**Background**
FPV pilots and small film crews fly close to people, furniture and walls, where bare propellers are not acceptable. Our buyer supplies them through hobby dealers and wants a guarded 2-inch FPV quadcopter with analog 5.8 GHz video and a 2.4 GHz control link. Pilots repair their own aircraft between flights. We expect 4,000 a year.

**Goals**
- Carry a 30 g action camera and a 50 g pack, with full thrust of at least twice the all-up weight.
- Take 178 W of continuous motor input at 11.1 V.
- Let the pilot tilt the flight camera by hand from 0 to 30 degrees upward.
- Let the pilot change a propeller, guard or motor with hex keys and no soldering, and reach the USB setup socket without taking anything apart.

**Constraints**
- Size: at most 145 mm in width and in length, seen from above. Mass: at most 105 g without pack and action camera.
- Landing: 50 N, even if it all comes on one corner. Hand pressure on the top: 50 N.
- A 15 N sideways bump on a guard must not bring it into the blades, in dry or damp air.
- The action camera stays on through a stop at 30 times gravity.
- Pack: 3S, 450 mAh, up to 30 mm wide, with an XT30 plug.
- Action camera base: two 3 mm fingers and an M3 cross bolt.
- Trade-standard spares must fit: motors with four M2 holes on a 9 mm circle, boards with holes on a 25.5 mm square, and a 14 mm wide flight camera with M2 side threads.
- The maker moulds plastics and assembles electronics. It has no source of carbon-fibre sheet, and its moulds cannot fill sections as thin as small propeller blades.

---

**What the brief asks of the structure**

The aircraft comes to about 93 g. With pack and action camera it flies at 173 g, so full thrust must reach 346 g. Four load cases size the frame:
- 50 N up at one motor
- 50 N down on the top
- 15 N inward on one guard
- 10 N at the action camera (0.03 kg x 30 x 9.81 = 8.8 N, rounded up)

**Fitting four rings and a body into 145 mm**

1. *Rotor layout.* Each guard is 58.8 mm across. Two guards with a 30.5 mm board between them would be 148 mm wide, which is too much. I leave a lane of only 13.7 mm between left and right rings and put the boards in the diamond-shaped space where the four rings meet. The rotors stand 72.5 mm apart across and 59.8 mm apart lengthwise, 47 mm from the centre. A square layout with the same lane would put them at 51.3 mm and raise the bending in the arms by 15%.

2. *Boards turned 45 degrees.* Set square, the 29 mm video transmitter would have its corners 27.3 mm from the motor axes, right through the ring walls. Turned, it clears them, and each edge of the control board faces a motor.

3. *One control board.* Flight controller and four speed controllers share one 30.5 mm board, with the transmitter above it. A separate drive board would add at least 4.6 mm of board and spacer. The transmitter's antenna socket already ends 1.3 mm below the top plate.

4. *Two plates, 14 mm apart.* The bottom plate carries everything. The top plate is the battery deck, its upper face 0.8 mm above the guards' rims. The pack therefore overhangs the blades by about 4 mm a side, and on the bare deck it would lie roughly 1 mm above them. A swollen pack could sag that far, so a tray of 1 mm glass-epoxy, 31 x 62 mm, lies under the whole pack, held by the side standoffs' top screws. It reaches 9 mm past the deck's waist. With 25 N on 20 mm of each long edge, and a stiffness of 20 GPa, the overhang bends by 25 x 9³ / (3 x 20,000 x 20 x 1³ / 12) = 0.2 mm. The tray only rests on the 13 mm waist and bows there too, which adds 25 x 9² x 6.5 / (20,000 x 20 x 1³ / 12) = 0.4 mm at the edge. About 0.4 mm is left above the blades at rest. It adds 3.8 g and raises the pack by 1 mm. A higher deck would give more room but raise the pack.

**Arms that survive a landing on one corner**

5. *Bottom plate: glass-epoxy, 2.5 mm.* Carbon would be stiffer, but there is no source of it. An arm is 6 mm wide, and its root lies 28.2 mm from the motor axis: 50 x 28.2 / (6 x 2.5² / 6) = 226 MPa. The laminate carries about 350 MPa in bending. A 2 mm sheet would see 352 MPa.

6. *Top plate: glass-epoxy, 1.6 mm.* If the two side standoffs share 50 N, the strips beside the strap slots see about 80 MPa. The slots are 17 mm long for a 10 mm strap, so the pack can shift for balance. The tray has the same slots.

7. *Landing pads: moulded TPU, 3 mm.* They press over the motor screws' heads and need no fasteners of their own. The heads sit 1 mm inside the sole.

**Guards that stay out of the blades**

8. *Open rings on three spokes.* Full ducts reaching down to the arm would add about 2.7 g each, 11 g of the 12 g in hand. A duct also needs a close tip gap to help thrust, and a bump would close it. The ring leaves 2.3 mm.

9. *Separate guards in glass-filled nylon.* One moulded frame with four rings would have to be scrapped for one broken ring. Each guard's 2 mm hub is clamped between arm and motor by the motor's own screws.

**Drive**

10. *Direct-drive 1202 motors, 6000 rpm per volt.* At 4 A each they take 4 x 4 x 11.1 = 178 W. Rated torque is (4 - 0.4) x 1.6 = 5.8 mN m, and peak torque at 7 A is 10.6 mN m.
    - Full thrust is estimated at 540 g at 46,000 rpm.
    - Hovering at 173 g needs about 7.9 W per shaft at 26,000 rpm, taking half the power as useful: 2.9 mN m.
    - Twice the weight needs 5.8 mN m on average. The action camera, 42.5 mm ahead of the centre, puts 30 x 42.5 / 59.8 = 21 g more on the front pair, whose motors then need about 7.2 mN m. That is above the rating, so it is for bursts, like full thrust at about 9 mN m.
    - Two 1.5 x 4 x 2 mm bearings carry each shaft. Thrust of 1.3 N per rotor is small beside the landing load on the arm.

11. *Motor screws M2 x 7.* They pass 2.5 mm of arm and 2 mm of hub and enter the base by 2.5 mm, 0.65 mm short of the coils. An 8 mm screw would hit them.

**Cameras and antenna**

12. *Flight camera between the front rings.* At zero tilt the lens ends about 4 mm behind the rings' front, so the rings meet a wall first. Two soft brackets on the front standoffs hold it by friction. At 30 times gravity its 1.4 g would give 1.7 mN m even if centred 4 mm off the axis. With friction of 0.4 at a 1.5 mm radius, 1.4 N of clamping per screw holds that.

13. *Action camera mount: moulded TPU.* Three lugs with 3.4 mm gaps take the two 3 mm fingers. Three M2 screws hold the foot.

14. *Video antenna across the tail.* A soft holder on the rear standoffs keeps it outside the plates and away from the battery leads.

**Wiring that a pilot can undo**

15. Each motor has a keyed three-pole plug rated 5 A, 8 A peak. It floats inside a flat cover on the arm, so it does not tie the soft-mounted control board to the frame. Camera, transmitter and receiver plug in too. The battery leads are tied to the bottom plate, so a pull on the plug does not reach the solder. The USB socket looks down through a window in the bottom plate.

**Making**

- Plates and battery tray: routed from glass-epoxy sheet by the board house, with windows and holes in the same run.
- Guards, pads, brackets, action camera mount and tail holder: injection moulded. At 4,000 aircraft a year, with 16,000 each of guards and pads, moulds are justified. They ask for draft, and for slides at the cross holes of bracket and mount.
- Standoffs: turned from aluminium bar. Wire covers: sawn from polycarbonate profile.
- Control board: all tails soldered at the bench.
- Bought: motors, propellers, camera, transmitter, receiver, antenna, connectors, strap, screws. The blades are too thin for our moulds.

**Assembly and service**

1. Screw standoffs and stack screws to the bottom plate. Add receiver and tail holder with antenna.
2. Lower the wired control board, with its grommets, over the stack screws. Plug in the receiver, fix the capacitor and tie down the battery leads.
3. Push the camera and its brackets over the front standoffs. Add spacers, transmitter and lock nuts, and plug in.
4. Lay on each guard, thread the wire cover over the motor plug, join the plug, slide the cover over the joint and tape it down.
5. Set the motors, tighten their screws from below and press on the pads.
6. Test without propellers. Fit top plate, action camera mount, tray and strap, then the propellers.

A propeller comes off with two screws, once it is turned so that no blade lies under the tray. For a motor or guard, pull the pad, undo four screws, free the wire cover and part the plug. The tray overlaps the rings, so for a guard the strap and the tray, with its two screws, come off first.

**Check against the brief**

- Width and length, 145 mm: met, 131 mm over the rings and about 125 mm from the rings to the raised battery plug.
- Mass, 105 g: met, about 93 g with the tray under the pack.
- Thrust, 346 g: to be tested; estimate 540 g.
- 178 W continuous: missed at the battery plug. That is 16 A, and an XT30 is rated 15 A. Motors and their plugs meet it, at 4 and 5 A. The speed controllers have no rating yet and need one of at least 4 A each, and 7 A at peak. A 450 mAh pack lasts under two minutes at this current. The 28 A motor peak, 29 A with the electronics, is inside the plug's 30 A. The brief fixes the XT30, which the model still has, so before release the buyer must choose: a larger plug on aircraft and packs, or at most (15 - 1) x 11.1 = 155 W of continuous motor input, which leaves 1 A for the electronics.
- 50 N on one corner: to be tested. 226 MPa leaves a margin, but the arms may run at an angle to the weave, where the laminate is weaker. The drawing must therefore set the weave at 45 degrees to the flight direction, 5.5 degrees off each arm. The notch effect of the 1.2 mm root radii is still to be worked out. At 350 MPa an arm breaks at 50 x 350 / 226 = 77 N, so a hard crash can still cost a bottom plate.
- 50 N on top: met in strength, about 80 MPa against 350. The deck may sag onto the tips of the board screws, 0.5 mm below it, whose lower nuts pass the load to the bottom plate.
- 15 N bump: to be tested. I estimate 0.9 mm left at the blades dry and only 0.3 mm damp, since nylon softens with moisture. If a damp guard touches, it needs thicker spokes or a plastic that takes up less water.
- Action camera at 30 times gravity: to be tested on the soft lugs.
- Camera tilt, 0 to 30 degrees: met, -10 to 34 even with the lens cap on.
- Pack, action camera base and spares: met, with a 31 mm tray, 3.4 mm gaps and a 3.2 mm bolt hole, and mounts drawn for 9, 25.5 and 14 mm. That the tray keeps an evenly swollen pack off the blades isn't shown: the 0.4 mm leaves out 0.1 mm of shaft play, the blades' lift under thrust and the arms' bend on landing. If these use it up, the tray must be thicker. A pack that presses on a single edge also twists the tray, which is to be tested. A cell that is cut in a crash can still burn; the buyer must say whether packs need a hard sleeve.
- Repair with hex keys and no soldering: met with spare motors that carry the plug. One with bare leads needs it soldered on first, which misses the goal, so the buyer must be asked to stock spares with the plug fitted.
- USB access: met, the socket's mouth is 1.5 mm below the bottom plate. The nearest screw head reaches 0.5 mm lower, so a plug's grip must stop at least that far from the mouth.
- There is no fuse. The board measures current and warns the pilot, and pulling the plug isolates the pack. Until then a short stays live, so whether to add a fuse in the red lead is a question for the buyer.

design.py (build123d, millimetres) builds the pieces and their assembly, and ends with product, the parts list, where each made piece names the folder of its shop programs. Its other words: bodies: what moves as one, the first standing still; joins: how the copies of a body hold; joints: a tree, each at 0 in the pose drawn; holds_by: the pair that keeps a setting, or hand, or load; stops: copies that meet at the end of a range; cables: drawn only; order: each copy with the way it comes from, and how far; show: about six seconds of the product at work; in_place: wound, tied or threaded where it sits; yearly: how many are made in a year; spec: the ratings, loads, sizes and flows of such a product; drives: what moves each axis; tools: tool points with their payload; balances: it walks, flies, swims or balances. Part 1 of 2:

FILE: design.py
"""Guarded 2-inch FPV quadcopter, 3S, analog video. The nose points to -y, the left side lies at +x."""
import math

from build123d import *


# Layout
WHEELBASE = 94
ARM_ANGLE = 39.5  # from the cross axis
ROTOR_X = WHEELBASE / 2 * math.cos(math.radians(ARM_ANGLE))
ROTOR_Y = WHEELBASE / 2 * math.sin(math.radians(ARM_ANGLE))
# name, direction of the arm, hand (1: anticlockwise from above), direction of one blade, so that none rests under the battery tray
ROTORS = [("front right", 180 + ARM_ANGLE, 1, 53), ("front left", -ARM_ANGLE, -1, -7),
          ("rear left", ARM_ANGLE, 1, 8), ("rear right", 180 - ARM_ANGLE, -1, -67)]
POST_X, POST_Y, SIDE_POST_X = 11.7, 52, 24.2
POSTS = [(-POST_X, -POST_Y), (POST_X, -POST_Y), (-POST_X, POST_Y), (POST_X, POST_Y), (-SIDE_POST_X, 0), (SIDE_POST_X, 0)]
MOUNT_SCREW_Y = -32.4
DRAFT = 1

# M2 fasteners
M2, M2_PITCH, M2_CLEAR = 2, 0.4, 2.2
HEAD_D, HEAD_H, NUT_AF, NUT_H, LOCK_HEX_H, LOCK_NUT_H = 3.8, 2, 4, 1, 1.6, 2.2
MOTOR_SCREW_L, PROP_SCREW_L, FRAME_SCREW_L, STACK_SCREW_L, CAMERA_SCREW_L, MOUNT_SCREW_L = 7, 7, 6, 16, 4, 8

# Frame
PAD_T, PAD_AF, PAD_RECESS_D = 3, 14.8, 4
PAD_BORE, PAD_LEAD_IN = 3.55, 0.3  # tight on the screw heads
BOTTOM_T, ARM_W, ARM_TIP_AF, WAIST_X = 2.5, 6, 14.2, 7.5
TOP_T = 1.6
POST_D, POST_H, POST_THREAD, POST_CHAMFER = 3.5, 14, 5.5, 0.2
SHAFT_CLEAR_D = 4.2
WAIST_R = 29.8  # the top plate's edges run round the rotors
NOTCH_X, NOTCH_Y = 3.5, 47.3
VENT_W, VENT_X = 1.7, 2.9
STRAP_SLOT_X, STRAP_SLOT_W, STRAP_SLOT_L = 11, 2.5, 17
TRAY_T, TRAY_W, TRAY_FROM_Y, TRAY_TO_Y = 1, 31, -28.5, 33.5
BOTTOM_Z = PAD_T
DECK_Z = BOTTOM_Z + BOTTOM_T
TOP_Z = DECK_Z + POST_H
ROOF_Z = TOP_Z + TOP_T
PACK_Z = ROOF_Z + TRAY_T

# Ring guard, from its seat on the arm
GUARD_HUB_D, GUARD_HUB_T = 14.4, 2
RING_FOOT, RING_KNEE, RING_TOP = 8.6, 13.1, 14.8
RING_BORE_R, RING_FOOT_R, RING_MOUTH_R, RING_RIM_R = 27.7, 28.9, 28.5, 29.4
SPOKE_W, SPOKE_BEND_R, SPOKE_FLARE, SPOKE_ROOT_R = 3.4, 11, 3, 1.5
DIMPLE_D, DIMPLE_DEPTH, DIMPLE_H = 1.2, 0.3, 2  # in the ring's outer wall, over the outer spoke

# Bought motor 1202, from the underside of its base
MOTOR_Z = DECK_Z + GUARD_HUB_T
MOTOR_PCD, MOTOR_D, MOTOR_H = 9, 14.5, 10
BASE_D, BASE_T, BASE_CHAMFER, SCALLOP_AT, SCALLOP_D = 13.5, 2.6, 0.3, 6.6, 5.2
LEAD_IN, SHAFT_CHAMFER = 0.15, 0.3
NECK_D, TUBE_D, TUBE_TOP, TUBE_BORE = 6.2, 5.2, 7, 3.2
SHAFT_D, BEARING_D, BEARING_W = 1.5, 4, 2  # bearing 681X
STATOR_D, STATOR_Z, IRON_H, TOOTH_IRON, EPOXY, TEETH = 12, 3.9, 2, 1.2, 0.1, 9
BACK_IRON_R, SHOE_R, SLOT_MOUTH, BOND_GAP = 3.35, 5.5, 1, 0.04
COIL_FROM, COIL_TO, COIL_BUILD, COIL_HEAD = 3.5, 5.3, 0.55, 0.75
YOKE_Z, YOKE_H, YOKE_BORE = 2.7, 4.8, 13.5
POLES, MAGNET_H, MAGNET_ARC, AIR_GAP = 12, 2.4, 27, 0.15
SPIGOT_Z, SPIGOT_D, SPIGOT_BORE = 6.2, YOKE_BORE - BOND_GAP, 12.4
BELL_RIM_Z, WINDOWS, WINDOW_FROM, WINDOW_TO, BELL_SPOKE_W, WINDOW_R = 7.9, 6, 4, 6.1, 1, 0.8
WASHER_D, WASHER_T, END_PLAY = 2.3, 0.5, 0.1
CLIP_D, CLIP_T, GROOVE_D, GROOVE_W = 3.2, 0.3, 1.2, 0.4  # DIN 6799 size 1.2
SHAFT_FROM, SHAFT_TO = -1.8, 14.5
STATOR_H, TOOTH_W = IRON_H + 2 * EPOXY, TOOTH_IRON + 2 * EPOXY
CEILING_Z = TUBE_TOP + WASHER_T
GROOVE_Z = -WASHER_T - END_PLAY - CLIP_T

# Stock propeller 2 x 2 inch, from the underside of its hub. Over the outer blade the leading edge runs under the guard's rim and under the battery deck.
PROP_D, PROP_PITCH, BLADES = 50.8, 50.8, 3
HUB_D, HUB_H, PROP_SCREW_SPAN, PROP_BORE = 9.8, 5, 5, 1.52  # T-mount: the shaft centres the hub, and two screws drive it
BLADE_CAMBER, BLADE_MOST_ANGLE = 0.04, 30
BLADE_NOSE, BLADE_TAIL = 0.5, 0.22  # the leading edge as a share of the thickness, and the trailing edge
# radius, leading edge and trailing edge in plan, thickness, height of the middle
BLADE = [(3.6, 2, -2, 1.4, 1.75), (6, 3, -2.8, 1.2, 1.65), (9, 3.9, -3.6, 1, 1.5), (12, 4, -3.7, 0.85, 1.4), (16, 3.7, -3.4, 0.7, 1.35),
         (20, 3.2, -3, 0.6, 1.35), (23, 2.7, -2.7, 0.5, 1.35), (24.5, 2, -2.5, 0.45, 1.25), (PROP_D / 2 - 0.1, 0.7, -2.3, 0.4, 1.1)]
BLADE_SHARES = ((-1, 0), (-0.5, 0.45), (0, 0.85), (0.4, 1), (0.75, 0.7), (1, 0))  # along the chord, and how full the section is there

# Wire cover on each arm, and the motor's connector, which floats in it so that the board's soft mount stays free
COVER_FROM, COVER_L, COVER_W, COVER_H, COVER_WALL, COVER_R = 19, 16.5, 7, 3.2, 0.5, 0.8
COVER_Z = DECK_Z + COVER_H / 2
JOINT_AT, JOINT_W, JOINT_H, JOINT_L = 23, 5.8, 2, 4.5
PIN_PITCH, PIN_L, PINS_D = 2, 2.8, (0.5, 0.5, 0.8)  # the thick pin is the key

# Signal connectors JST SH, 1 mm pitch
SH_PITCH, SH_H, SH_WALL, SH_SOCKET_L, SH_NOSE_L, SH_GRIP_L, SH_TIGHT = 1, 2.9, 0.5, 4.25, 3, 2, 0.02

# Nose
CAMERA_Y, CAMERA_TILT, CAMERA_W, CAMERA_H, CAMERA_BACK, CAMERA_FRONT = -46.5, 20, 14, 11, 5, 2
CAMERA_Z = DECK_Z + POST_H / 2
CAMERA_THREAD, CAMERA_SOCKET_UP = 2.7, 2
TILT_FROM, TILT_TO = -10, 34  # where the lens cap meets the plates
FLYING_TILT = 30  # the most that it is flown with
LENS_D, LENS_FROM, LENS_TO = 9.6, 4.5, 8.7
CAP_D, CAP_L, CAP_FLOOR, CAP_RECESS, CAP_BORE = 11.4, 5, 1.1, 0.3, 9.3
SLEEVE_D, SLEEVE_BORE, SLEEVE_H, CHEEK_T, CHEEK_END_Y = 6.2, 3.3, 3, 2, -43.3
MOUNT_T, MOUNT_STEP, MOUNT_LOBE_R, LUG_Y, LUG_Z, LUG_R = 2, 0.8, 3.4, -42.5, 6.6, 4.6
STEP_FROM_SCREW, STEP_ANGLES = (4.8, 4.8, 3.6), (45, 135, 270)  # from each screw to the foot's raised middle
LUG_T, LUG_GAP, LUG_HOLE = 3, 3.4, 3.2  # action camera fork for 3 mm fingers and an M3 bolt
NUT_POCKET, M3_NUT_AF = 1.2, 5.5

# Tail
HOLDER_H, HOLDER_FROM_Y, HOLDER_TO_Y = 5, 54.8, 58
ANTENNA_D, ANTENNA_L, ANTENNA_Y, STEM_L = 2.5, 24, 60.5, 6.5  # half a wave at 5.8 GHz
ANTENNA_Z, ANTENNA_SEAT_D, ANTENNA_MOUTH = TOP_Z - 3.6, 2.3, 1.9
PLUG_AT, PLUG_W, PLUG_H, PLUG_L, PLUG_PINS = (0, 55.2, 23.9), 10.2, 5.2, 12, 5  # XT30
PLUG_TURN, CUP_D, CUP_L, SHRINK_D, SHRINK_L = (40, 0, 6), 2.4, 2.5, 3.2, 4.2
FILM_T, FILM_R, FLAG_W, STICKER_D = 0.2, 1.5, 11, 10.5
RECEIVER_Y, RECEIVER_W, RECEIVER_L, RECEIVER_H = 46.5, 11, 18, 3
CAPACITOR_D, CAPACITOR_L, CAPACITOR_Y, LEG_D, LEG_L, LEG_PITCH = 6.3, 11, 37, 0.5, 3, 2.5
LEG_SHRINK_D, LEG_SHRINK_L, FOAM_W, FOAM_L, FOAM_T, FOAM_GIVE = 1.7, 4, 5, 8, 1, 0.3
CAPACITOR_Z = DECK_Z + RECEIVER_H + FOAM_T - FOAM_GIVE + CAPACITOR_D / 2
MOTOR_WIRE, BATTERY_WIRE, SIGNAL_WIRE, COAX = 1.1, 2.2, 0.7, 1.13  # 26, 18 and 32 AWG
TIE_Y, TIE_W, TIE_T, TIE_HEAD, TIED_X = 29, 2.5, 1, (4.7, 4.5, 3.6), 4.9
TIED_Z = DECK_Z + BATTERY_WIRE / 2

# Board stack, turned to the flight direction
STACK_TURN, STACK_PITCH = 45, 25.5
BOARD_W, BOARD_T, BOARD_HOLE, BOARD_CORNER = 30.5, 1.6, 3, 2.5
GROMMET_D, GROMMET_FLANGE, SPACER_D, SPACER_H = 4.4, 1.3, 4, 3
VIDEO_W, VIDEO_T, VIDEO_SOCKET_AT = 29, 1, (-9, 7.2)
MMCX_X, MMCX_W, MMCX_L, MMCX_NOSE_D, MMCX_NOSE_L, FERRULE_D, FERRULE_L = 7.5, 3.5, 4.5, 2.4, 2.6, 2, 3  # lying MMCX jack and angled plug
GROMMET_Z = DECK_Z + NUT_H
BOARD_Z = GROMMET_Z + GROMMET_FLANGE
SPACER_Z = BOARD_Z + BOARD_T + GROMMET_FLANGE
VIDEO_Z = SPACER_Z + SPACER_H
STACK_HOLES = [(a * STACK_PITCH / 2, b * STACK_PITCH / 2) for a, b in ((1, 1), (-1, 1), (-1, -1), (1, -1))]
# Solder pads in the board's own axes. The edge at +x faces the rear left motor, and the others follow anticlockwise.
PAD_ROW, PHASE_PITCH, PHASE_HOLE = 14.05, 3.5, 0.8
BATTERY_PADS, CAPACITOR_PADS = [(12.8, 7.7), (7.7, 12.8)], [(14.1, 6.7), (6.7, 14.1)]
CAMERA_PADS = [(-9.4, -PAD_ROW), (-8.2, -PAD_ROW), (-7, -PAD_ROW)]
VIDEO_PADS = [(-PAD_ROW, y) for y in (9.6, 8.5, 7.4, 6.3)]
RECEIVER_PADS = [(PAD_ROW, y) for y in (-9.6, -8.5, -7.4, -6.3)]
USB_AT, USB_H = 13.2, 6.3  # behind the middle, looking down through the window, and so tall that a plug clears the head of the rear stack screw
USB_W, USB_NARROW, USB_T, USB_SHELL, USB_FLARE = 6.9, 5.4, 1.85, 0.3, 0.25  # micro-USB B

# Strap and tag: middle lines as (x, z, bend radius)
STRAP_W, STRAP_T, BUCKLE_WIRE, BUCKLE_BARS = 10, 1.2, 1.2, ((18.5, 23.9), (13.6, 29.1))
STITCH_PITCH, STITCH_L, STITCH_D, SEAM_Y, SEAM_END = 3.8, 3, 0.5, 3.3, 2.5
STRAP = [(*BUCKLE_BARS[0], 0), (STRAP_SLOT_X, PACK_Z + 1.1, 1.5), (STRAP_SLOT_X, TOP_Z - STRAP_T / 2, 1.5), (-STRAP_SLOT_X, TOP_Z - STRAP_T / 2, 1.5), (-STRAP_SLOT_X, PACK_Z + 1, 1.5),
         (0, PACK_Z + 1.2, 20), (17, 27.1, 12), (26.5, 27.7, 3), (26.5, 34.5, 3), (17, 33.7, 20), (-14, PACK_Z + 2.6, 20), (-28, PACK_Z + 2.2, 0)]
WRAP_X, WRAP_Z = PLUG_W / 2 + FILM_T / 2, PLUG_H / 2 + FILM_T / 2
FLAG = [(WRAP_X - 2, -WRAP_Z, 0), (-WRAP_X - 1.5, -WRAP_Z, 2.4), (-WRAP_X - 1.5, WRAP_Z, 2.4), (WRAP_X, WRAP_Z, 6), (12, 0.3, 10), (24, 0.3, 30), (39, 3, 0)]

SEAT = (Align.CENTER, Align.CENTER, Align.MIN)
HANG = (Align.CENTER, Align.CENTER, Align.MAX)


def polar(radius, angle, origin=(0, 0)):
    return origin[0] + radius * math.cos(math.radians(angle)), origin[1] + radius * math.sin(math.radians(angle))


def corner(before, at, after):
    """Where the radius at a corner (x, y, radius) starts, passes its middle and ends."""
    here = Vector(at[:2])
    back, on = (Vector(before[:2]) - here).normalized(), (Vector(after[:2]) - here).normalized()
    half = math.radians(back.get_angle(on)) / 2
    reach = at[2] / math.tan(half)
    return here + back * reach, here + (back + on).normalized() * (at[2] / math.sin(half) - at[2]), here + on * reach


def rounded(corners):
    """A face inside corners (x, y, radius)."""
    bends = [corner(corners[k - 1], at, corners[(k + 1) % len(corners)]) for k, at in enumerate(corners)]
    edges = []
    for k, (start, middle, end) in enumerate(bends):
        edges.append(Edge.make_line(bends[k - 1][2], start))
        if corners[k][2]:
            edges.append(Edge.make_three_point_arc(start, middle, end))
    face = Face(Wire(edges))
    return face if face.normal_at().Z > 0 else -face


def both_sides(half):
    """The corners of a symmetric outline, from those at +x."""
    return [*half, *[(-x, y, r) for x, y, r in reversed(half) if x]]


def strip(line, thickness):
    """The section of a bent strip, from its middle line."""
    ways = [(Vector(b[:2]) - Vector(a[:2])).normalized() for a, b in zip(line, line[1:])]
    sides = {1: [], -1: []}
    for (x, y, radius), back, on in zip(line, [ways[0], *ways], [*ways, ways[-1]]):
        across = Vector(-back.Y - on.Y, back.X + on.X) / (1 + back.dot(on)) * thickness / 2
        inward = math.copysign(thickness / 2, back.cross(on).Z)
        for side, corners in sides.items():
            corners.append((x + side * across.X, y + side * across.Y, radius and radius - side * inward))
    return rounded(sides[1] + sides[-1][::-1])


def turned(profile):
    """A solid of revolution about z, from corners (radius, z)."""
    with BuildPart() as solid:
        with BuildSketch(Plane.XZ):
            Polygon(*profile, align=None)
        revolve(axis=Axis.Z)
    return solid.part


def on_arm(along, across, angle=ARM_ANGLE):
    return polar(across, angle + 90, polar(along, angle))


def on_board(x, y):
    return on_arm(x, y, STACK_TURN)


MOTOR_HOLES = [polar(MOTOR_PCD / 2, 45 + 90 * k) for k in range(4)]
PROP_HOLES = [(0, PROP_SCREW_SPAN / 2), (0, -PROP_SCREW_SPAN / 2)]
PHASE_PADS = [[on_arm(PAD_ROW, k * PHASE_PITCH, 90 * edge) for k in (-1, 0, 1)] for edge in range(4)]
MOUNT_HOLES = [*POSTS[:2], (0, MOUNT_SCREW_Y)]


# Frame

def arm_corners(angle):
    """One arm with its six-sided tip, anticlockwise from root to root."""
    motor, tip = WHEELBASE / 2, ARM_TIP_AF / math.sqrt(3)
    neck = motor - tip + ARM_W / 2 / math.sqrt(3)
    hexagon = [(*polar(tip, turn, (motor, 0)), 2) for turn in (-120, -60, 0, 60, 120)]
    return [(*on_arm(x, y, angle), r) for x, y, r in [(18.8, -ARM_W / 2, 1.2), (neck, -ARM_W / 2, 1.2), *hexagon, (neck, ARM_W / 2, 1.2), (18.8, ARM_W / 2, 1.2)]]


def make_bottom_plate():
    nose = [(7.3, -53.5, 2), (10.8, -55.8, 3), (14.2, -54.9, 3), (15.8, -51.4, 3), (13.1, -48.2, 2), (13.1, -38.6, 2), (WAIST_X, -34, 2), (WAIST_X, -23, 18)]
    flank = [(25.4, -2.6, 2.4), (27.2, 0, 2.4), (25.4, 2.6, 2.4)]
    tail = [(WAIST_X, 23, 18), (WAIST_X, 39.5, 18), (16, 51.5, 3), (14, 55, 3), (10.4, 55.5, 3), (5.6, 50, 2)]
    long_window = [(0, 2, 1.2), (4.9, 5.5, 1.5), (4.9, 15.7, 2)]
    side_window = [(5, 0, 1.2), (10.4, -5.2, 1.5), (13.9, -2.2, 1.5), (13.9, 2.2, 1.5), (10.4, 5.2, 1.5)]
    lead_window = [(0, 23, 2), (3.2, 20.9, 1.1), (3.2, 32.2, 1.5), (0, 35.3, 1.5)]
    camera_window = [(8.3, -49, 1.1), (8.3, -40.2, 1.5), (4.4, -36.6, 1.2), (1.6, -39.4, 1.5)]
    tail_window = [(6.3, 45.8, 1.2), (3.6, 38.6, 1.5)]
    with BuildPart() as plate:
        with BuildSketch():
            add(rounded(both_sides([*nose, *arm_corners(-ARM_ANGLE), *flank, *arm_corners(ARM_ANGLE), *tail])))
            for turn in (0, 180):
                for window in (both_sides(long_window), side_window, both_sides(lead_window)):
                    add(rounded(window).rotate(Axis.Z, turn), mode=Mode.SUBTRACT)
            for window in (camera_window, tail_window):
                add(rounded(both_sides(window)), mode=Mode.SUBTRACT)
        extrude(amount=BOTTOM_T)
        with Locations(*POSTS, *[on_board(*at) for at in STACK_HOLES]):
            Hole(M2_CLEAR / 2)
        with Locations(*[Location(polar(WHEELBASE / 2, arm), arm) for _, arm, _, _ in ROTORS]):
            Hole(SHAFT_CLEAR_D / 2)
            with Locations(*MOTOR_HOLES):
                Hole(M2_CLEAR / 2)
    return plate.part


def make_top_plate():
    rotor, post, side = Vector(ROTOR_X, ROTOR_Y), Vector(POST_X, POST_Y), Vector(SIDE_POST_X, 0)
    touch = lambda at: rotor + (at - rotor).normalized() * WAIST_R
    lobe_r, side_r = (post - rotor).length - WAIST_R, (side - rotor).length - WAIST_R
    lobe_end = polar(lobe_r, 140, (POST_X, POST_Y))
    notch = corner(lobe_end, (NOTCH_X, NOTCH_Y, 2), (0, NOTCH_Y))
    with BuildPart() as plate:
        with BuildSketch():
            with BuildLine():
                RadiusArc((SIDE_POST_X + side_r, 0), touch(side), -side_r)
                RadiusArc(touch(side), touch(post), WAIST_R)
                ThreePointArc(touch(post), (POST_X, POST_Y + lobe_r), lobe_end)
                Line(lobe_end, notch[0])
                ThreePointArc(*notch)
                Line(notch[2], (0, NOTCH_Y))
                mirror(about=Plane.YZ)
                mirror(about=Plane.XZ)
            make_face()
            for way in (1, -1):
                with Locations((way * STRAP_SLOT_X, 0)):
                    SlotOverall(STRAP_SLOT_L, STRAP_SLOT_W, rotation=90, mode=Mode.SUBTRACT)
                with Locations((way * VENT_X, 27)):
                    SlotOverall(13, VENT_W, rotation=90, mode=Mode.SUBTRACT)
            half, knee, slant = VENT_W / 2, (VENT_X, -15.3), 42
            end = polar(7, slant, knee)
            vent = rounded([(VENT_X - half, -28.7, 0.8), (VENT_X + half, -28.7, 0.8), (VENT_X + half, knee[1] - half * math.tan(math.radians(45 - slant / 2)), 0.5),
                            (*polar(half, slant - 90, end), 0.8), (*polar(half, slant + 90, end), 0.8), (VENT_X - half, knee[1] + half * math.tan(math.radians(45 - slant / 2)), 1)])
            add([vent, -vent.mirror(Plane.YZ)], mode=Mode.SUBTRACT)
            add(rounded(both_sides([(6, 43.6, 0.8), (0, 36, 1)])), mode=Mode.SUBTRACT)
        extrude(amount=TOP_T)
        with Locations(*POSTS, MOUNT_HOLES[-1]):
            Hole(M2_CLEAR / 2)
    return plate.part


def make_battery_tray():
    """Under the whole pack, whose edges overhang the blades; the side standoffs' top screws hold it."""
    edge, ear = TRAY_W / 2, SIDE_POST_X + 2.4
    with BuildPart() as tray:
        with BuildSketch():
            add(rounded(both_sides([(edge, TRAY_FROM_Y, 2), (edge, -6, 2), (ear, -2.6, 2), (ear, 2.6, 2), (edge, 6, 2), (edge, TRAY_TO_Y, 2)])))
            with Locations((-STRAP_SLOT_X, 0), (STRAP_SLOT_X, 0)):
                SlotOverall(STRAP_SLOT_L, STRAP_SLOT_W, rotation=90, mode=Mode.SUBTRACT)
        extrude(amount=TRAY_T)
        with Locations(*POSTS[4:]):
            Hole(M2_CLEAR / 2)
    return tray.part


def make_standoff():
    """Straight-knurled, tapped M2 at both ends."""
    with BuildPart() as post:
        Cylinder(POST_D / 2, POST_H, align=SEAT)
        chamfer(post.edges().filter_by(GeomType.CIRCLE), POST_CHAMFER)
        Hole((M2 - M2_PITCH) / 2)
        with Locations((0, 0, POST_THREAD / 2), (0, 0, POST_H - POST_THREAD / 2)):
            Cylinder(M2 / 2, POST_THREAD, mode=Mode.SUBTRACT)
    return post.part


def make_landing_pad():
    """Pressed over the heads of the motor screws, which seat on the arm itself and stay sunk in the sole."""
    recess, bore, sunk = PAD_RECESS_D / 2, PAD_BORE / 2, PAD_T - HEAD_H
    with BuildPart() as pad:
        with BuildSketch(Plane.XY.offset(PAD_T)):
            add(rounded([(*polar(PAD_AF / math.sqrt(3), 60 * k), 2) for k in range(6)]))
        extrude(amount=-PAD_T, taper=3)
        with Locations(*MOTOR_HOLES):
            add(turned([(0, 0), (recess, 0), (recess - 0.05, sunk - PAD_LEAD_IN), (bore, sunk), (bore, PAD_T - PAD_LEAD_IN), (recess - 0.05, PAD_T), (0, PAD_T)]), mode=Mode.SUBTRACT)
    return pad.part


def spoke_top():
    """The bowl that the spokes' upper faces lie on, from the hub's side to the ring's bore."""
    return [Edge.make_spline([(SPOKE_BEND_R, GUARD_HUB_T), (18.6, 2.5), (23.5, 4), (26.5, 6.2), (RING_BORE_R - 0.1, RING_FOOT)], [(1, 0), (0.1, 1)])]


def make_ring_guard():
    """Glass-filled, so that a bump does not bend it into the blades."""
    with BuildPart() as guard:
        with BuildSketch(Plane.XZ):
            with BuildLine():
                Polyline((SPOKE_BEND_R, 0), (3, 0), (3, GUARD_HUB_T), (SPOKE_BEND_R, GUARD_HUB_T))
                add(spoke_top())
                Line((RING_BORE_R - 0.1, RING_FOOT), (RING_FOOT_R, RING_FOOT))
                Spline((SPOKE_BEND_R, 0), (18.8, 0.7), (24, 2.5), (27.6, 5.4), (RING_FOOT_R, RING_FOOT), tangents=((1, 0), (0.1, 1)))
            make_face()
        revolve(axis=Axis.Z)
        with BuildPart(mode=Mode.INTERSECT):
            half = SPOKE_W / 2
            for k in range(3):
                with BuildSketch(Plane.YZ.rotated((0, 0, 120 * k))):
                    add(rounded(both_sides([(half - 0.1, -1, 0), (half + 0.1, RING_FOOT - 0.5, SPOKE_FLARE), (half + 5.5, RING_FOOT + 0.3, 0), (half + 5.5, RING_TOP, 0)])))
                extrude(amount=RING_RIM_R + 1)
        with BuildSketch(Plane.XZ):
            add(rounded([(RING_BORE_R - 0.1, RING_FOOT, 0), (RING_FOOT_R, RING_FOOT, 0), (RING_FOOT_R + 0.1, RING_KNEE - 0.6, 6), (RING_RIM_R, RING_TOP, 0),
                         (RING_MOUTH_R, RING_TOP, 0), (RING_BORE_R, RING_KNEE, 3)]))
        revolve(axis=Axis.Z)
        Cone(GUARD_HUB_D / 2 - 0.05, GUARD_HUB_D / 2, GUARD_HUB_T, align=SEAT)
        at_root = lambda edge: abs(edge.center().Z - GUARD_HUB_T / 2) < 0.1 and abs(math.hypot(edge.center().X, edge.center().Y) - GUARD_HUB_D / 2) < 0.1
        fillet(guard.edges().filter_by(at_root), SPOKE_ROOT_R)
        with Locations((RING_FOOT_R - DIMPLE_DEPTH + DIMPLE_D / 2, 0, RING_FOOT + DIMPLE_H)):
            Cylinder(DIMPLE_D / 2, RING_FOOT, align=HANG, mode=Mode.SUBTRACT)
        Hole(SHAFT_CLEAR_D / 2)
        with Locations(*MOTOR_HOLES):
            Hole(M2_CLEAR / 2)
    return guard.part


def make_wire_cover():
    with BuildPart() as cover:
        with BuildSketch(Plane.YZ):
            RectangleRounded(COVER_W, COVER_H, COVER_R)
            RectangleRounded(COVER_W - 2 * COVER_WALL, COVER_H - 2 * COVER_WALL, COVER_R - COVER_WALL, mode=Mode.SUBTRACT)
        extrude(amount=COVER_L)
    return cover.part


# Motor, bought wound, balanced and tested, with its leads and plug

def connector_half(length, pins):
    """From the mating face along the arm; pins: whether its three contacts stand out or are sunk."""
    with BuildPart() as half:
        with BuildSketch(Plane.YZ):
            RectangleRounded(JOINT_W, JOINT_H, COVER_R - COVER_WALL)
        extrude(amount=length)
        with BuildSketch(Plane.YZ):
            for k, d in enumerate(PINS_D, -1):
                with Locations((k * PIN_PITCH, 0)):
                    Circle(d / 2)
        extrude(amount=-PIN_L, mode=pins)
    return half.part


def make_motor_plug():
    return connector_half(JOINT_L, Mode.ADD)


def make_motor_socket():
    return connector_half(-JOINT_L, Mode.SUBTRACT)


def make_motor_base():
    rim, tube, seat, c = BASE_D / 2, TUBE_D / 2, BEARING_D / 2, BASE_CHAMFER
    with BuildPart() as base:
        add(turned([(seat + LEAD_IN, 0), (rim - c, 0), (rim, c), (rim, BASE_T - c), (rim - c, BASE_T),
                    (NECK_D / 2, BASE_T), (NECK_D / 2, STATOR_Z), (tube, STATOR_Z), (tube, TUBE_TOP - c), (tube - c, TUBE_TOP),
                    (seat + LEAD_IN, TUBE_TOP), (seat, TUBE_TOP - LEAD_IN), (seat, TUBE_TOP - BEARING_W), (TUBE_BORE / 2, TUBE_TOP - BEARING_W),
                    (TUBE_BORE / 2, BEARING_W), (seat, BEARING_W), (seat, LEAD_IN)]))
        with PolarLocations(SCALLOP_AT, 4):
            Hole(SCALLOP_D / 2)  # air to the coils, and the leads' way out
        with Locations(*MOTOR_HOLES):
            Hole(M2 / 2)
    return base.part


def slot_corners(to_radius):
    """One winding slot about +x, open as far as to_radius."""
    flank = lambda radius: on_arm(math.sqrt(radius ** 2 - (TOOTH_W / 2) ** 2), -TOOTH_W / 2, 180 / TEETH)
    half = [(*flank(BACK_IRON_R), 0.15), (*flank(SHOE_R), 0.15), (SHOE_R + 0.05, SLOT_MOUTH / 2, 0.1), (to_radius, SLOT_MOUTH / 2, 0)]
    return [*half, *[(x, -y, r) for x, y, r in reversed(half)]]


def make_stator_stack():
    """Interlocked sheets, drawn with the coat of epoxy that insulates their slots and ends."""
    with BuildPart() as stack:
        with BuildSketch():
            Circle(STATOR_D / 2)
            Circle((TUBE_D + BOND_GAP) / 2, mode=Mode.SUBTRACT)
            with PolarLocations(0, TEETH, 180 / TEETH):
                add(rounded(slot_corners(STATOR_D / 2 + 0.3)), mode=Mode.SUBTRACT)
        extrude(amount=STATOR_H)
    return stack.part


def make_winding():
    """Nine coils in delta; the crossovers lie between the lower coil heads, clear of the screws."""
    with BuildPart() as winding:
        for k in range(TEETH):
            with BuildSketch(Plane.YZ.rotated((0, 0, 360 / TEETH * k)).offset(COIL_FROM)):
                with Locations((0, STATOR_H / 2)):
                    RectangleRounded(TOOTH_W + 2 * COIL_BUILD, STATOR_H + 2 * COIL_HEAD, COIL_HEAD)
                    Rectangle(TOOTH_W, STATOR_H, mode=Mode.SUBTRACT)
            extrude(amount=COIL_TO - COIL_FROM)
        with Locations((0, 0, -COIL_HEAD / 2)):
            Torus((COIL_FROM + COIL_TO) / 2, 0.3)
    return winding.part


def window_corners():
    """One cooling window of the bell, about +x."""
    flank = lambda radius: on_arm(radius, -BELL_SPOKE_W / 2, 180 / WINDOWS)
    half = [(*flank(WINDOW_FROM + 0.3), WINDOW_R), (*flank(WINDOW_TO - 0.05), WINDOW_R)]
    return [*half, (WINDOW_TO + 0.1, 0, 3), *[(x, -y, r) for x, y, r in reversed(half)]]


def make_bell():
    spigot, rim = SPIGOT_D / 2, YOKE_Z + YOKE_H
    with BuildPart() as bell:
        add(turned([(0, CEILING_Z), (SPIGOT_BORE / 2, CEILING_Z), (SPIGOT_BORE / 2, SPIGOT_Z), (spigot - LEAD_IN, SPIGOT_Z), (spigot, SPIGOT_Z + LEAD_IN), (spigot, rim),
                    (MOTOR_D / 2, rim), (MOTOR_D / 2, BELL_RIM_Z), (HUB_D / 2, MOTOR_H), (0, MOTOR_H)]))
        with BuildSketch(Plane.XY.offset(SPIGOT_Z)):
            with PolarLocations(0, WINDOWS):
                add(rounded(window_corners()))
        extrude(amount=MOTOR_H, mode=Mode.SUBTRACT)
        Hole(SHAFT_D / 2, 2 * MOTOR_H)
        with Locations(*PROP_HOLES):
            Hole(M2 / 2, 2 * MOTOR_H)
    return bell.part


def make_yoke_ring():
    with BuildPart() as yoke:
        Cylinder(MOTOR_D / 2, YOKE_H, align=SEAT)
        Hole(YOKE_BORE / 2)
    return yoke.part


def make_magnet():
    """Magnetised radially; north and south alternate round the yoke."""
    with BuildPart() as magnet:
        with BuildSketch(Plane.XZ):
            with Locations((STATOR_D / 2 + AIR_GAP, 0)):
                Rectangle((YOKE_BORE - STATOR_D) / 2 - AIR_GAP - 0.02, MAGNET_H, align=Align.MIN)
        revolve(axis=Axis.Z, revolution_arc=MAGNET_ARC)
    return magnet.part


def make_motor_shaft():
    r, c = SHAFT_D / 2, SHAFT_CHAMFER
    with BuildPart() as shaft:
        add(turned([(0, SHAFT_FROM), (r - c, SHAFT_FROM), (r, SHAFT_FROM + c), (r, GROOVE_Z), (GROOVE_D / 2, GROOVE_Z), (GROOVE_D / 2, GROOVE_Z + GROOVE_W),
                    (r, GROOVE_Z + GROOVE_W), (r, SHAFT_TO - c), (r - c, SHAFT_TO), (0, SHAFT_TO)]))
    return shaft.part


def ring(outside, bore, height):
    with BuildPart() as part:
        Cylinder(outside / 2, height, align=SEAT)
        Hole(bore / 2)
    return part.part


def make_bearing_outer_ring():
    """With its balls and shields."""
    with BuildPart() as outer:
        add(ring(BEARING_D, 2.3, BEARING_W))
        with Locations((0, 0, 0), (0, 0, BEARING_W)):
            Cylinder(1.7, 0.3, mode=Mode.SUBTRACT)
    return outer.part


def make_bearing_inner_ring():
    return ring(2.2, SHAFT_D, BEARING_W)


def make_shaft_washer():
    return ring(WASHER_D, SHAFT_D + 0.05, WASHER_T)


def make_shaft_clip():
    with BuildPart() as clip:
        add(ring(CLIP_D, GROOVE_D, CLIP_T))
        with BuildSketch():
            Polygon((0, -0.5), (0.5, -0.5), (CLIP_D, -1.6), (CLIP_D, 1.6), (0.5, 0.5), (0, 0.5), align=None)
        extrude(amount=CLIP_T, mode=Mode.SUBTRACT)
    return clip.part


# Propellers

def blade_line(station, hand, share):
    """A point on a blade section's mean line; share runs from -1 at the middle of the trailing edge's round to 1 at that of the leading edge's."""
    radius, lead, trail, thickness, height = station
    slope = min(PROP_PITCH / (2 * math.pi * radius), math.tan(math.radians(BLADE_MOST_ANGLE)))
    lead, trail = lead - BLADE_NOSE * thickness / 2, trail + BLADE_TAIL / 2
    half = (lead - trail) / 2
    return Vector(radius, hand * ((lead + trail) / 2 + share * half), height + share * half * slope + BLADE_CAMBER * 2 * half * (1 - share ** 2))


def blade_section(station, hand):
    """A cambered aerofoil, thickest at 30% of its chord."""
    thickness = station[3]
    wedge = lambda share: BLADE_TAIL + (BLADE_NOSE * thickness - BLADE_TAIL) * (share + 1) / 2
    along = lambda share: (blade_line(station, hand, share + 0.01) - blade_line(station, hand, share - 0.01)).normalized()
    skin = lambda side: [blade_line(station, hand, share) + Vector(side * hand, 0, 0).cross(along(share)) * (wedge(share) + (thickness - wedge(share)) * full) / 2
                         for share, full in BLADE_SHARES]
    upper, lower = skin(1), skin(-1)
    lead, trail = (blade_line(station, hand, end) + along(end) * end * wedge(end) / 2 for end in (1, -1))
    return Face(Wire([Edge.make_spline(upper), Edge.make_three_point_arc(upper[-1], lead, lower[-1]),
                      Edge.make_spline(lower[::-1]), Edge.make_three_point_arc(lower[0], trail, upper[0])]))


def propeller(hand):
    with BuildPart() as blade:
        loft([blade_section(station, hand) for station in BLADE])
    with BuildPart() as prop:
        Cone(HUB_D / 2, HUB_D / 2 - 0.05, HUB_H, align=SEAT)
        with PolarLocations(0, BLADES):
            add(blade.part)
        Hole(PROP_BORE / 2)
        with Locations(*PROP_HOLES):
            Hole(M2_CLEAR / 2)
    return prop.part


def make_propeller_ccw():
    return propeller(1)


def make_propeller_cw():
    return propeller(-1)


# Signal connectors: the origin is the middle of the socket's mouth, and +z points out of it

def sh_width(poles):
    return (poles + 1) * SH_PITCH + 2 * SH_WALL


def sh_nose(poles, tight=0):
    """What enters the socket; two cut corners key it."""
    x, y, key = sh_width(poles) / 2 - SH_WALL + tight, SH_H / 2 - SH_WALL + tight, 0.6
    with BuildPart() as nose:
        with BuildSketch():
            add(rounded(both_sides([(x - key, -y, 0), (x, key - y, 0), (x, y, 0)])))
        extrude(amount=-SH_NOSE_L)
    return nose.part


def sh_socket(poles):
    with BuildPart() as socket:
        Box(sh_width(poles), SH_H, SH_SOCKET_L, align=HANG)
        add(sh_nose(poles), mode=Mode.SUBTRACT)
    return socket.part


def sh_plug(poles):
    with BuildPart() as plug:
        Box(sh_width(poles), SH_H - 0.1, SH_GRIP_L, align=SEAT)
        add(sh_nose(poles, SH_TIGHT))
    return plug.part


def make_camera_plug():
    return sh_plug(3)


def make_signal_plug():
    return sh_plug(4)


CAMERA_SOCKET = Location((0, CAMERA_SOCKET_UP, -CAMERA_BACK), (0, 180, 0))
RECEIVER_SOCKET = Location((0, -RECEIVER_L / 2 - SH_SOCKET_L, RECEIVER_H / 2), (90, 0, 0))
VIDEO_SOCKET = Plane((*VIDEO_SOCKET_AT, VIDEO_T + SH_H / 2), x_dir=(0, -1, 0), z_dir=(-1, 0, 0)).location
MMCX_MOUTH = Pos(MMCX_X, VIDEO_W / 2, VIDEO_T + MMCX_W / 2)


# Nose

def make_camera():
    """Looks along +z; the side screws' axis is x."""
    with BuildPart() as camera:
        with BuildSketch(Plane.XY.offset(-CAMERA_BACK)):
            RectangleRounded(CAMERA_W, CAMERA_H, 1)
        extrude(amount=CAMERA_BACK + CAMERA_FRONT)
        chamfer(camera.edges().group_by(Axis.Z)[0] + camera.edges().group_by(Axis.Z)[-1], 0.4)
        add(turned([(0, CAMERA_FRONT), (4.4, CAMERA_FRONT), (4.4, LENS_FROM - 1), (3.5, LENS_FROM - 1), (3.5, LENS_FROM), (LENS_D / 2, LENS_FROM),  # M7 lens in its holder
                    (LENS_D / 2, LENS_TO - 0.3), (LENS_D / 2 - 0.3, LENS_TO), (3.6, LENS_TO), (3.3, LENS_TO - 0.7), (0, LENS_TO - 0.2)]))
        with Locations(Plane.YZ.offset(CAMERA_W / 2), Plane.ZY.offset(CAMERA_W / 2)):
            Hole(M2 / 2, CAMERA_THREAD)
        with Locations(CAMERA_SOCKET):
            add(sh_nose(3), mode=Mode.SUBTRACT)
    return camera.part


def make_lens_cap():
    """It comes with the camera. Drawn from the face that lies on the lens."""
    mouth = CAP_FLOOR - CAP_L
    with BuildPart() as cap:
        add(turned([(0, 0), (CAP_BORE / 2, 0), (CAP_BORE / 2 + 0.04, mouth + 0.5), (LENS_D / 2 + 0.2, mouth), (CAP_D / 2 + 0.05, mouth), (CAP_D / 2 - 0.05, CAP_FLOOR),
                    (CAP_D / 2 - 0.7, CAP_FLOOR), (CAP_D / 2 - 0.8, CAP_FLOOR - CAP_RECESS), (0, CAP_FLOOR - CAP_RECESS)]))
    return cap.part


def bracket_gap(reach):
    """The section of the room between a bracket's two sleeves, from the cheek outward."""
    cheek, gap, opening = CAMERA_W / 2 - POST_X + CHEEK_T, POST_H / 2 - SLEEVE_H, reach * math.tan(math.radians(DRAFT))
    return rounded([(cheek, -gap, 0), (cheek + reach, -gap - opening, 0), (cheek + reach, gap + opening, 0), (cheek, gap, 0)])


def make_camera_bracket():
    """About the middle of its standoff; the same piece serves both sides."""
    inside, end, r = CAMERA_W / 2 - POST_X, CHEEK_END_Y + POST_Y, SLEEVE_D / 2
    with BuildPart() as bracket:
        with BuildSketch():
            Circle(r)
            add(rounded([(inside, -1.5, 0.8), (-1, -2.9, 0), (0, r, 0), (inside + CHEEK_T, 4.2, 1), (inside + CHEEK_T, end, 0.8), (inside, end, 0.8)]))
        extrude(amount=POST_H / 2, both=True, taper=0.5)
        with BuildSketch(Plane.XZ):
            add(bracket_gap(SLEEVE_D))
        extrude(amount=end + 1, both=True, mode=Mode.SUBTRACT)
        Hole(SLEEVE_BORE / 2)
        with Locations(Plane.YZ.shift_origin((0, CAMERA_Y + POST_Y, 0))):
            Hole(M2_CLEAR / 2)
    return bracket.part


LUG_SIDE = 1.5 * LUG_T + LUG_GAP


def fork_bolt_room():
    """The cross hole through the lugs, and the pocket for its nut in the left one."""
    with BuildPart() as room:
        with BuildSketch(Plane.YZ.shift_origin((0, LUG_Y, LUG_Z)).offset(LUG_SIDE - NUT_POCKET)):
            RegularPolygon(M3_NUT_AF / 2, 6, major_radius=False)
        extrude(amount=3 * NUT_POCKET, taper=-DRAFT)
        with Locations(Plane.YZ.shift_origin((0, LUG_Y, LUG_Z))):
            Cone(LUG_HOLE / 2, LUG_HOLE / 2 + 0.15, 2 * LUG_SIDE + 1)
    return room.part


def make_action_mount():
    lobe = lambda angle, at=POSTS[1]: (*polar(MOUNT_LOBE_R / math.cos(math.radians(45)), angle, at), MOUNT_LOBE_R - 0.1)
    foot = [(NOTCH_X, -NOTCH_Y - 0.3, 2), lobe(-102), lobe(-14), (9.9, -41, 3), (7.6, -36.4, 1.5), (3.6, -35.6, 1.5), (MOUNT_LOBE_R + 0.1, MOUNT_SCREW_Y + MOUNT_LOBE_R, MOUNT_LOBE_R - 0.1)]
    lean = math.tan(math.radians(DRAFT))
    arch = lambda r: rounded([(LUG_Y - r - LUG_Z * lean, 1, 0), (LUG_Y + r + LUG_Z * lean, 1, 0), (LUG_Y + r, LUG_Z + r, r - 0.05), (LUG_Y - r, LUG_Z + r, r - 0.05)])
    with BuildPart() as mount:
        with BuildSketch(Plane.YZ):
            add(arch(LUG_R))
        extrude(amount=2 * LUG_SIDE, both=True)
        with BuildSketch(Plane.XZ.offset(-LUG_Y)):
            with GridLocations(LUG_T + LUG_GAP, 0, 3, 1):
                Trapezoid(LUG_T + 2 * LUG_Z * lean, 2 * LUG_Z, 90 - DRAFT, align=(Align.CENTER, Align.MIN))
        extrude(amount=2 * LUG_R, both=True, mode=Mode.INTERSECT)
        with BuildPart():
            with BuildSketch():
                add(rounded(both_sides(foot)))
            extrude(amount=MOUNT_T + MOUNT_STEP, taper=2)
            for screw_at, reach, angle in zip(MOUNT_HOLES, STEP_FROM_SCREW, STEP_ANGLES):
                with Locations(Location((*polar(reach, angle, screw_at), MOUNT_T), angle)):
                    Box(3 * MOUNT_LOBE_R, 4 * MOUNT_LOBE_R, MOUNT_T, align=(Align.MAX, Align.CENTER, Align.MIN), mode=Mode.SUBTRACT)
        add(fork_bolt_room(), mode=Mode.SUBTRACT)
        with Locations(*MOUNT_HOLES):
            Hole(M2_CLEAR / 2, 2 * MOUNT_T)
    return mount.part


# Tail

def make_tail_holder():
    """Bridges the rear standoffs under the battery leads and grips the antenna."""
    with BuildPart() as holder:
        with BuildSketch():
            add(rounded(both_sides([(7, HOLDER_FROM_Y, 1), (POST_X - 2, POST_Y, 0), (POST_X, POST_Y + 2, 0), (8.4, HOLDER_TO_Y, 1)])))
            with Locations(*POSTS[2:4]):
                Circle(SLEEVE_D / 2)
        extrude(amount=-HOLDER_H, taper=DRAFT)
        with Locations(*POSTS[2:4]):
            Hole(SLEEVE_BORE / 2)
        with BuildSketch(Plane.XZ.offset(-HOLDER_TO_Y)):
            with Locations((0, ANTENNA_Z - TOP_Z)):
                Circle(ANTENNA_SEAT_D / 2)
                Rectangle(ANTENNA_MOUTH, HOLDER_H, align=(Align.CENTER, Align.MAX))
        extrude(amount=HOLDER_H, both=True, mode=Mode.SUBTRACT)
    return holder.part


def make_antenna():
    """A dipole that lies across the tail on its stem, outside the plates and away from the leads, and beams fore and aft"""
    with BuildPart() as antenna:
        Cylinder(ANTENNA_D / 2, ANTENNA_L, rotation=(0, 90, 0))
        fillet(antenna.edges().filter_by(GeomType.CIRCLE), 0.4)
        Sphere(0.7 * ANTENNA_D)
        with Locations(Plane.XZ):
            Cylinder(ANTENNA_D / 2, STEM_L, align=SEAT)
    return antenna.part


def make_antenna_plug():
    """Angled MMCX plug, from the mouth of its jack; the cable leaves along +x"""
    with BuildPart() as plug:
        Box(MMCX_W, MMCX_W, MMCX_W, align=(Align.CENTER, Align.MIN, Align.CENTER))
        with Locations(Plane.XZ):
            Cylinder(MMCX_NOSE_D / 2, MMCX_NOSE_L, align=SEAT)
        with Locations(Plane.YZ.shift_origin((0, MMCX_W / 2, 0)).offset(MMCX_W / 2)):
            Cylinder(FERRULE_D / 2, FERRULE_L, align=SEAT)
    return plug.part


def make_battery_plug():
    """XT30 male, mouth toward +y. As on every XT30, plus lies at the square end of the mouth (+x) and minus at the round end."""
    with BuildPart() as plug:
        with BuildSketch(Plane.XZ):
            RectangleRounded(PLUG_W, PLUG_H, 1.5)
        extrude(amount=-PLUG_L)
        with BuildSketch(Plane.XZ.offset(-PLUG_L)):
            add(rounded([(-4.4, -1.9, 1.8), (4.4, -1.9, 0.9), (4.4, 1.9, 0.9), (-4.4, 1.9, 1.8)]))
        extrude(amount=6, mode=Mode.SUBTRACT)
        with Locations(Plane.XZ):
            with GridLocations(PLUG_PINS, 0, 2, 1):
                Cylinder(1, PLUG_L - 1, align=HANG)
                Cylinder(CUP_D / 2, CUP_L, align=SEAT)
    return plug.part


def make_lead_sleeve():
    return ring(SHRINK_D, CUP_D + 0.04, SHRINK_L)


def make_capacitor():
    """Lies along y on foam tape, with its legs cut short; two soft leads join it to the floating board"""
    with BuildPart() as can:
        with Locations(Plane.XZ):
            Cylinder(CAPACITOR_D / 2, CAPACITOR_L, align=HANG)
            fillet(can.edges().filter_by(GeomType.CIRCLE), 0.5)
            with Locations((0, 0, -1.5)):
                Torus(CAPACITOR_D / 2 + 0.2, 0.45, mode=Mode.SUBTRACT)
            with GridLocations(LEG_PITCH, 0, 2, 1):
                Cylinder(LEG_D / 2, LEG_L, align=SEAT)
    return can.part


def make_leg_sleeve():
    return ring(LEG_SHRINK_D, MOTOR_WIRE + 0.04, LEG_SHRINK_L)


def make_foam_tape():
    """Drawn with the hollow that the capacitor presses into it"""
    with BuildPart() as foam:
        Box(FOAM_W, FOAM_L, FOAM_T, align=SEAT)
        with Locations((0, 0, FOAM_T - FOAM_GIVE + CAPACITOR_D / 2)):
            Cylinder(CAPACITOR_D / 2, FOAM_L, rotation=(90, 0, 0), mode=Mode.SUBTRACT)
    return foam.part


def make_cable_tie():
    """Binds both battery leads straight to the waist of the bottom plate, over the receiver's wires; its tail is cut off"""
    r = BATTERY_WIRE / 2
    slant = math.atan2(r, WAIST_X - TIED_X)
    bundle = rounded(both_sides([(WAIST_X, BOTTOM_Z, 0), (WAIST_X, DECK_Z, 0), (WAIST_X - BATTERY_WIRE / math.tan(2 * slant), TIED_Z + r, r)]))
    with BuildPart() as tie:
        with BuildSketch(Plane.XZ):
            add(bundle)
            offset(amount=TIE_T)
            add(bundle, mode=Mode.SUBTRACT)
        extrude(amount=TIE_W / 2, both=True)
        with BuildSketch(Plane.XY.offset(TIED_Z + r)):
            RectangleRounded(*TIE_HEAD[:2], 1)
        extrude(amount=TIE_HEAD[2])
    return tie.part


def make_receiver():
    """Parts side down; the ceramic tower antenna stands in the tail notch, and the socket at the front edge."""
    with BuildPart() as receiver:
        with Locations((0, 0, 1.7)):
            Box(RECEIVER_W - 0.6, RECEIVER_L, 1, align=SEAT)
            with Locations((0, -3.5)):
                Box(5, 5, 1.4, align=HANG)
            with Locations((-2.5, 2.2)):
                Box(3, 3, 1, align=HANG)
            with Locations((2.3, 6.3)):
                Box(3.6, 3.6, 4, align=HANG)
        with Locations(RECEIVER_SOCKET):
            add(sh_socket(4))
    return receiver.part


def make_receiver_sleeve():
    with BuildPart() as sleeve:
        with BuildSketch(Plane.XZ):
            with Locations((0, RECEIVER_H / 2)):
                RectangleRounded(RECEIVER_W, RECEIVER_H, 0.6)
                RectangleRounded(RECEIVER_W - 0.6, RECEIVER_H - 0.6, 0.03, mode=Mode.SUBTRACT)
        extrude(amount=RECEIVER_L / 2, both=True)
        with Locations((2.3, 7.3)):
            Box(3.8, 5.8, 1, mode=Mode.SUBTRACT)
    return sleeve.part


def film(line, width):
    with BuildPart() as tag:
        with BuildSketch(Plane.XZ):
            add(strip(line, FILM_T))
        extrude(amount=width / 2, both=True)
        at_an_end = lambda edge: any(math.dist((edge.center().X, edge.center().Z), end[:2]) < 0.01 for end in (line[0], line[-1]))
        fillet(tag.edges().filter_by(at_an_end), FILM_R)
    return tag.part


def make_plug_tag():
    return film(FLAG, FLAG_W)


def make_inspection_sticker():
    with BuildPart() as sticker:
        Cylinder(STICKER_D / 2, 0.1, align=HANG)
    return sticker.part


# Strap

def make_battery_strap():
    with BuildPart() as strap:
        with BuildSketch(Plane.XZ):
            add(strip(STRAP, STRAP_T))
            with Locations(BUCKLE_BARS[0]):
                Circle(BUCKLE_WIRE / 2 + 0.9)
                Circle(BUCKLE_WIRE / 2, mode=Mode.SUBTRACT)
        extrude(amount=STRAP_W / 2, both=True)
        fillet(strap.edges().filter_by(GeomType.LINE).filter_by(lambda edge: edge.center().X < STRAP[-1][0] + 0.1 and edge.length < 2), 2.5)
        with BuildLine(mode=Mode.PRIVATE) as top_run:
            FilletPolyline(*[(x, 0, z) for x, z, _ in STRAP[-4:]], radius=STRAP[-2][2])
        seam = top_run.wire()
        for k in range(int(seam.length / STITCH_PITCH)):
            share = 1 - (SEAM_END + max(k - 0.5, 0) * STITCH_PITCH) / seam.length
            with Locations(Plane(seam @ share, x_dir=seam % share, z_dir=(seam % share).cross(Vector(0, -1, 0))).offset(STRAP_T / 2)):
                with GridLocations(0, 2 * SEAM_Y if k else SEAM_Y, 1, 2):  # the first two cross the free end
                    Cylinder(STITCH_D / 2, STITCH_L, rotation=(0, 90, 0) if k else (90, 0, 0))
    return strap.part


def make_strap_buckle():
    low, high = (Vector(x, 0, z) for x, z in BUCKLE_BARS)
    plane = Plane((low + high) / 2, x_dir=(0, 1, 0), z_dir=(high - low).cross(Vector(0, 1, 0)))
    with BuildPart() as buckle:
        with BuildSketch(plane, mode=Mode.PRIVATE) as loop:
            RectangleRounded(STRAP_W + 2.6, (high - low).length, 1.2)
        with BuildSketch(Plane.XZ):
            with Locations(BUCKLE_BARS[0]):
                Circle(BUCKLE_WIRE / 2)
        sweep(path=loop.sketch.wire())
    return buckle.part


# Board stack

def make_control_board():
    """Flight controller and four speed controllers."""
    with BuildPart() as board:
        with BuildSketch():
            RectangleRounded(BOARD_W, BOARD_W, BOARD_CORNER)
        extrude(amount=BOARD_T)
        with Locations(*STACK_HOLES):
            Hole(BOARD_HOLE / 2)
        with Locations(*[at for edge in PHASE_PADS for at in edge]):
            Hole(PHASE_HOLE / 2)
    return board.part

def make_usb_socket():
    """Upright micro-USB B, from the board's face; its narrow side is toward +y."""
    slant = (USB_W - USB_NARROW) / 2
    opening = rounded(both_sides([(USB_W / 2, -USB_T / 2, 0.3), (USB_W / 2, USB_T / 2 - slant, 0.3), (USB_NARROW / 2, USB_T / 2, 0.3)]))
    with BuildPart() as socket:
        for wall, level, height in ((USB_SHELL, 0, USB_H), (USB_SHELL + USB_FLARE, USB_H - USB_SHELL, USB_SHELL)):
            with BuildSketch(Plane.XY.offset(-level)):
                add(opening)
                offset(amount=wall)
            extrude(amount=-height)
        with BuildSketch(Plane.XY.offset(-USB_H)):
            add(opening)
        extrude(amount=4.1, mode=Mode.SUBTRACT)
        with Locations((0, -0.35)):
            Box(5, 0.6, USB_H - 1.4, align=HANG)  # the tongue
    return socket.part


def make_video_transmitter():
    with BuildPart() as video:
        with BuildSketch():
            RectangleRounded(VIDEO_W, VIDEO_W, 1.7)
        extrude(amount=VIDEO_T)
        with Locations(*STACK_HOLES):
            Hole(M2_CLEAR / 2)
        with Locations((0, 0, VIDEO_T)):
            with Locations((-3, -3)):
                Box(14, 14, 2, align=SEAT)  # shield over the radio
            with Locations((8.5, -5)):
                Box(4, 4, 1.8, align=SEAT)
            with Locations((0, 9), (9, 2)):
                Box(3, 3, 0.9, align=SEAT)
        with Locations(VIDEO_SOCKET):
            add(sh_socket(4))
        with Locations(MMCX_MOUTH * Plane.ZX.location):
            Box(MMCX_W, MMCX_W, MMCX_L, align=HANG)
            Hole(MMCX_NOSE_D / 2, MMCX_NOSE_L)
    return video.part


def make_grommet():
    r, top = GROMMET_D / 2, 2 * GROMMET_FLANGE + BOARD_T
    with BuildPart() as grommet:
        add(turned([(M2 / 2, 0), (r - 0.4, 0), (r, 0.4), (r, GROMMET_FLANGE), (BOARD_HOLE / 2, GROMMET_FLANGE), (BOARD_HOLE / 2, top - GROMMET_FLANGE),
                    (r, top - GROMMET_FLANGE), (r, top - 0.4), (r - 0.4, top), (M2 / 2, top)]))
    return grommet.part


def make_stack_spacer():
    return ring(SPACER_D, M2_CLEAR, SPACER_H)


# Fasteners

def screw(head, length, key):
    """head: the corners (radius, z) of its profile, from the top down; key: across the flats of its socket."""
    top = head[0][1]
    with BuildPart() as part:
        add(turned([(0, top), *head, (M2 / 2, 0), (M2 / 2, 0.25 - length), (M2 / 2 - 0.25, -length), (0, -length)]))
        with BuildSketch(Plane.XY.offset(top)):
            RegularPolygon(key / 2, 6, major_radius=False)
        extrude(amount=-0.55 * top, mode=Mode.SUBTRACT)
    return part.part


def cap_screw(length):
    return screw([(HEAD_D / 2 - 0.2, HEAD_H), (HEAD_D / 2, HEAD_H - 0.2), (HEAD_D / 2, 0)], length, 1.5)


def dome(radius, low, top):
    return [(1 + (radius - 1) * math.sin(k * math.pi / 8), low + (top - low) * math.cos(k * math.pi / 8)) for k in range(5)]


def button_screw(length):
    return screw([*dome(HEAD_D / 2, 0.3, 1.3), (HEAD_D / 2, 0)], length, 1.3)


def make_motor_screw():
    return cap_screw(MOTOR_SCREW_L)


def make_propeller_screw():
    return cap_screw(PROP_SCREW_L)


def make_frame_screw():
    return cap_screw(FRAME_SCREW_L)


def make_stack_screw():
    return cap_screw(STACK_SCREW_L)


def make_camera_screw():
    return button_screw(CAMERA_SCREW_L)


def make_top_screw():
    return button_screw(FRAME_SCREW_L)


def make_mount_screw():
    return screw([*dome(2.1, 0.4, 1.4), (2.5, 0.35), (2.5, 0)], MOUNT_SCREW_L, 1.3)


def hexagon_nut(height):
    with BuildPart() as nut:
        with BuildSketch():
            RegularPolygon(NUT_AF / 2, 6, major_radius=False)
        extrude(amount=height)
        add(turned([(M2 / 2, 0), (NUT_AF / 2, 0), (NUT_AF / 2 + 0.5, 0.3), (NUT_AF / 2 + 0.5, height - 0.3), (NUT_AF / 2, height), (M2 / 2, height)]), mode=Mode.INTERSECT)
    return nut.part


def make_nut():
    """A thin nut that keeps a stack screw upright; the lock nut on top holds the boards."""
    return hexagon_nut(NUT_H)


def make_lock_nut():
    with BuildPart() as nut:
        add(hexagon_nut(LOCK_HEX_H))
        add(turned([(M2 / 2, LOCK_HEX_H), (1.9, LOCK_HEX_H), (1.9, LOCK_NUT_H - 0.3), (1.6, LOCK_NUT_H), (M2 / 2, LOCK_NUT_H)]))
    return nut.part


# Places
FLIP = Rot(180, 0, 0)
ARMS = [Location(polar(WHEELBASE / 2, arm), arm) for _, arm, _, _ in ROTORS]
STATORS = [arm * Pos(Z=MOTOR_Z) for arm in ARMS]
BELLS = [Location(polar(WHEELBASE / 2, arm), blade) * Pos(Z=MOTOR_Z) for _, arm, _, blade in ROTORS]
STACK = [Pos(*on_board(*at)) for at in STACK_HOLES]
CAMERA = Location((0, CAMERA_Y, CAMERA_Z), (90 - CAMERA_TILT, 0, 0))
PLUG = Location(PLUG_AT, PLUG_TURN)
CUPS = [PLUG * Location((way * PLUG_PINS / 2, 0, 0), (90, 0, 0)) for way in (1, -1)]  # plus, minus
LEGS = [Location((way * LEG_PITCH / 2, CAPACITOR_Y, CAPACITOR_Z), (90, 0, 0)) for way in (1, -1)]
JOINTS = [arm * Pos(JOINT_AT - WHEELBASE / 2, 0, COVER_Z) for arm in ARMS]
VIDEO, RECEIVER_AT = Location((0, 0, VIDEO_Z), STACK_TURN), Pos(0, RECEIVER_Y, DECK_Z)
CAMERA_PLUG, VIDEO_PLUG, RECEIVER_PLUG, ANTENNA_PLUG = CAMERA * CAMERA_SOCKET, VIDEO * VIDEO_SOCKET, RECEIVER_AT * RECEIVER_SOCKET, VIDEO * MMCX_MOUTH

if __name__ == "__main__":
    standoff, pad, guard, cover = make_standoff(), make_landing_pad(), make_ring_guard(), make_wire_cover()
    base, stator, winding, bell, yoke, magnet, shaft = make_motor_base(), make_stator_stack(), make_winding(), make_bell(), make_yoke_ring(), make_magnet(), make_motor_shaft()
    outer, inner, washer, clip = make_bearing_outer_ring(), make_bearing_inner_ring(), make_shaft_washer(), make_shaft_clip()
    ccw, cw, bracket, grommet, spacer, nut = make_propeller_ccw(), make_propeller_cw(), make_camera_bracket(), make_grommet(), make_stack_spacer(), make_nut()
    motor_screw, prop_screw, frame_screw, stack_screw = make_motor_screw(), make_propeller_screw(), make_frame_screw(), make_stack_screw()
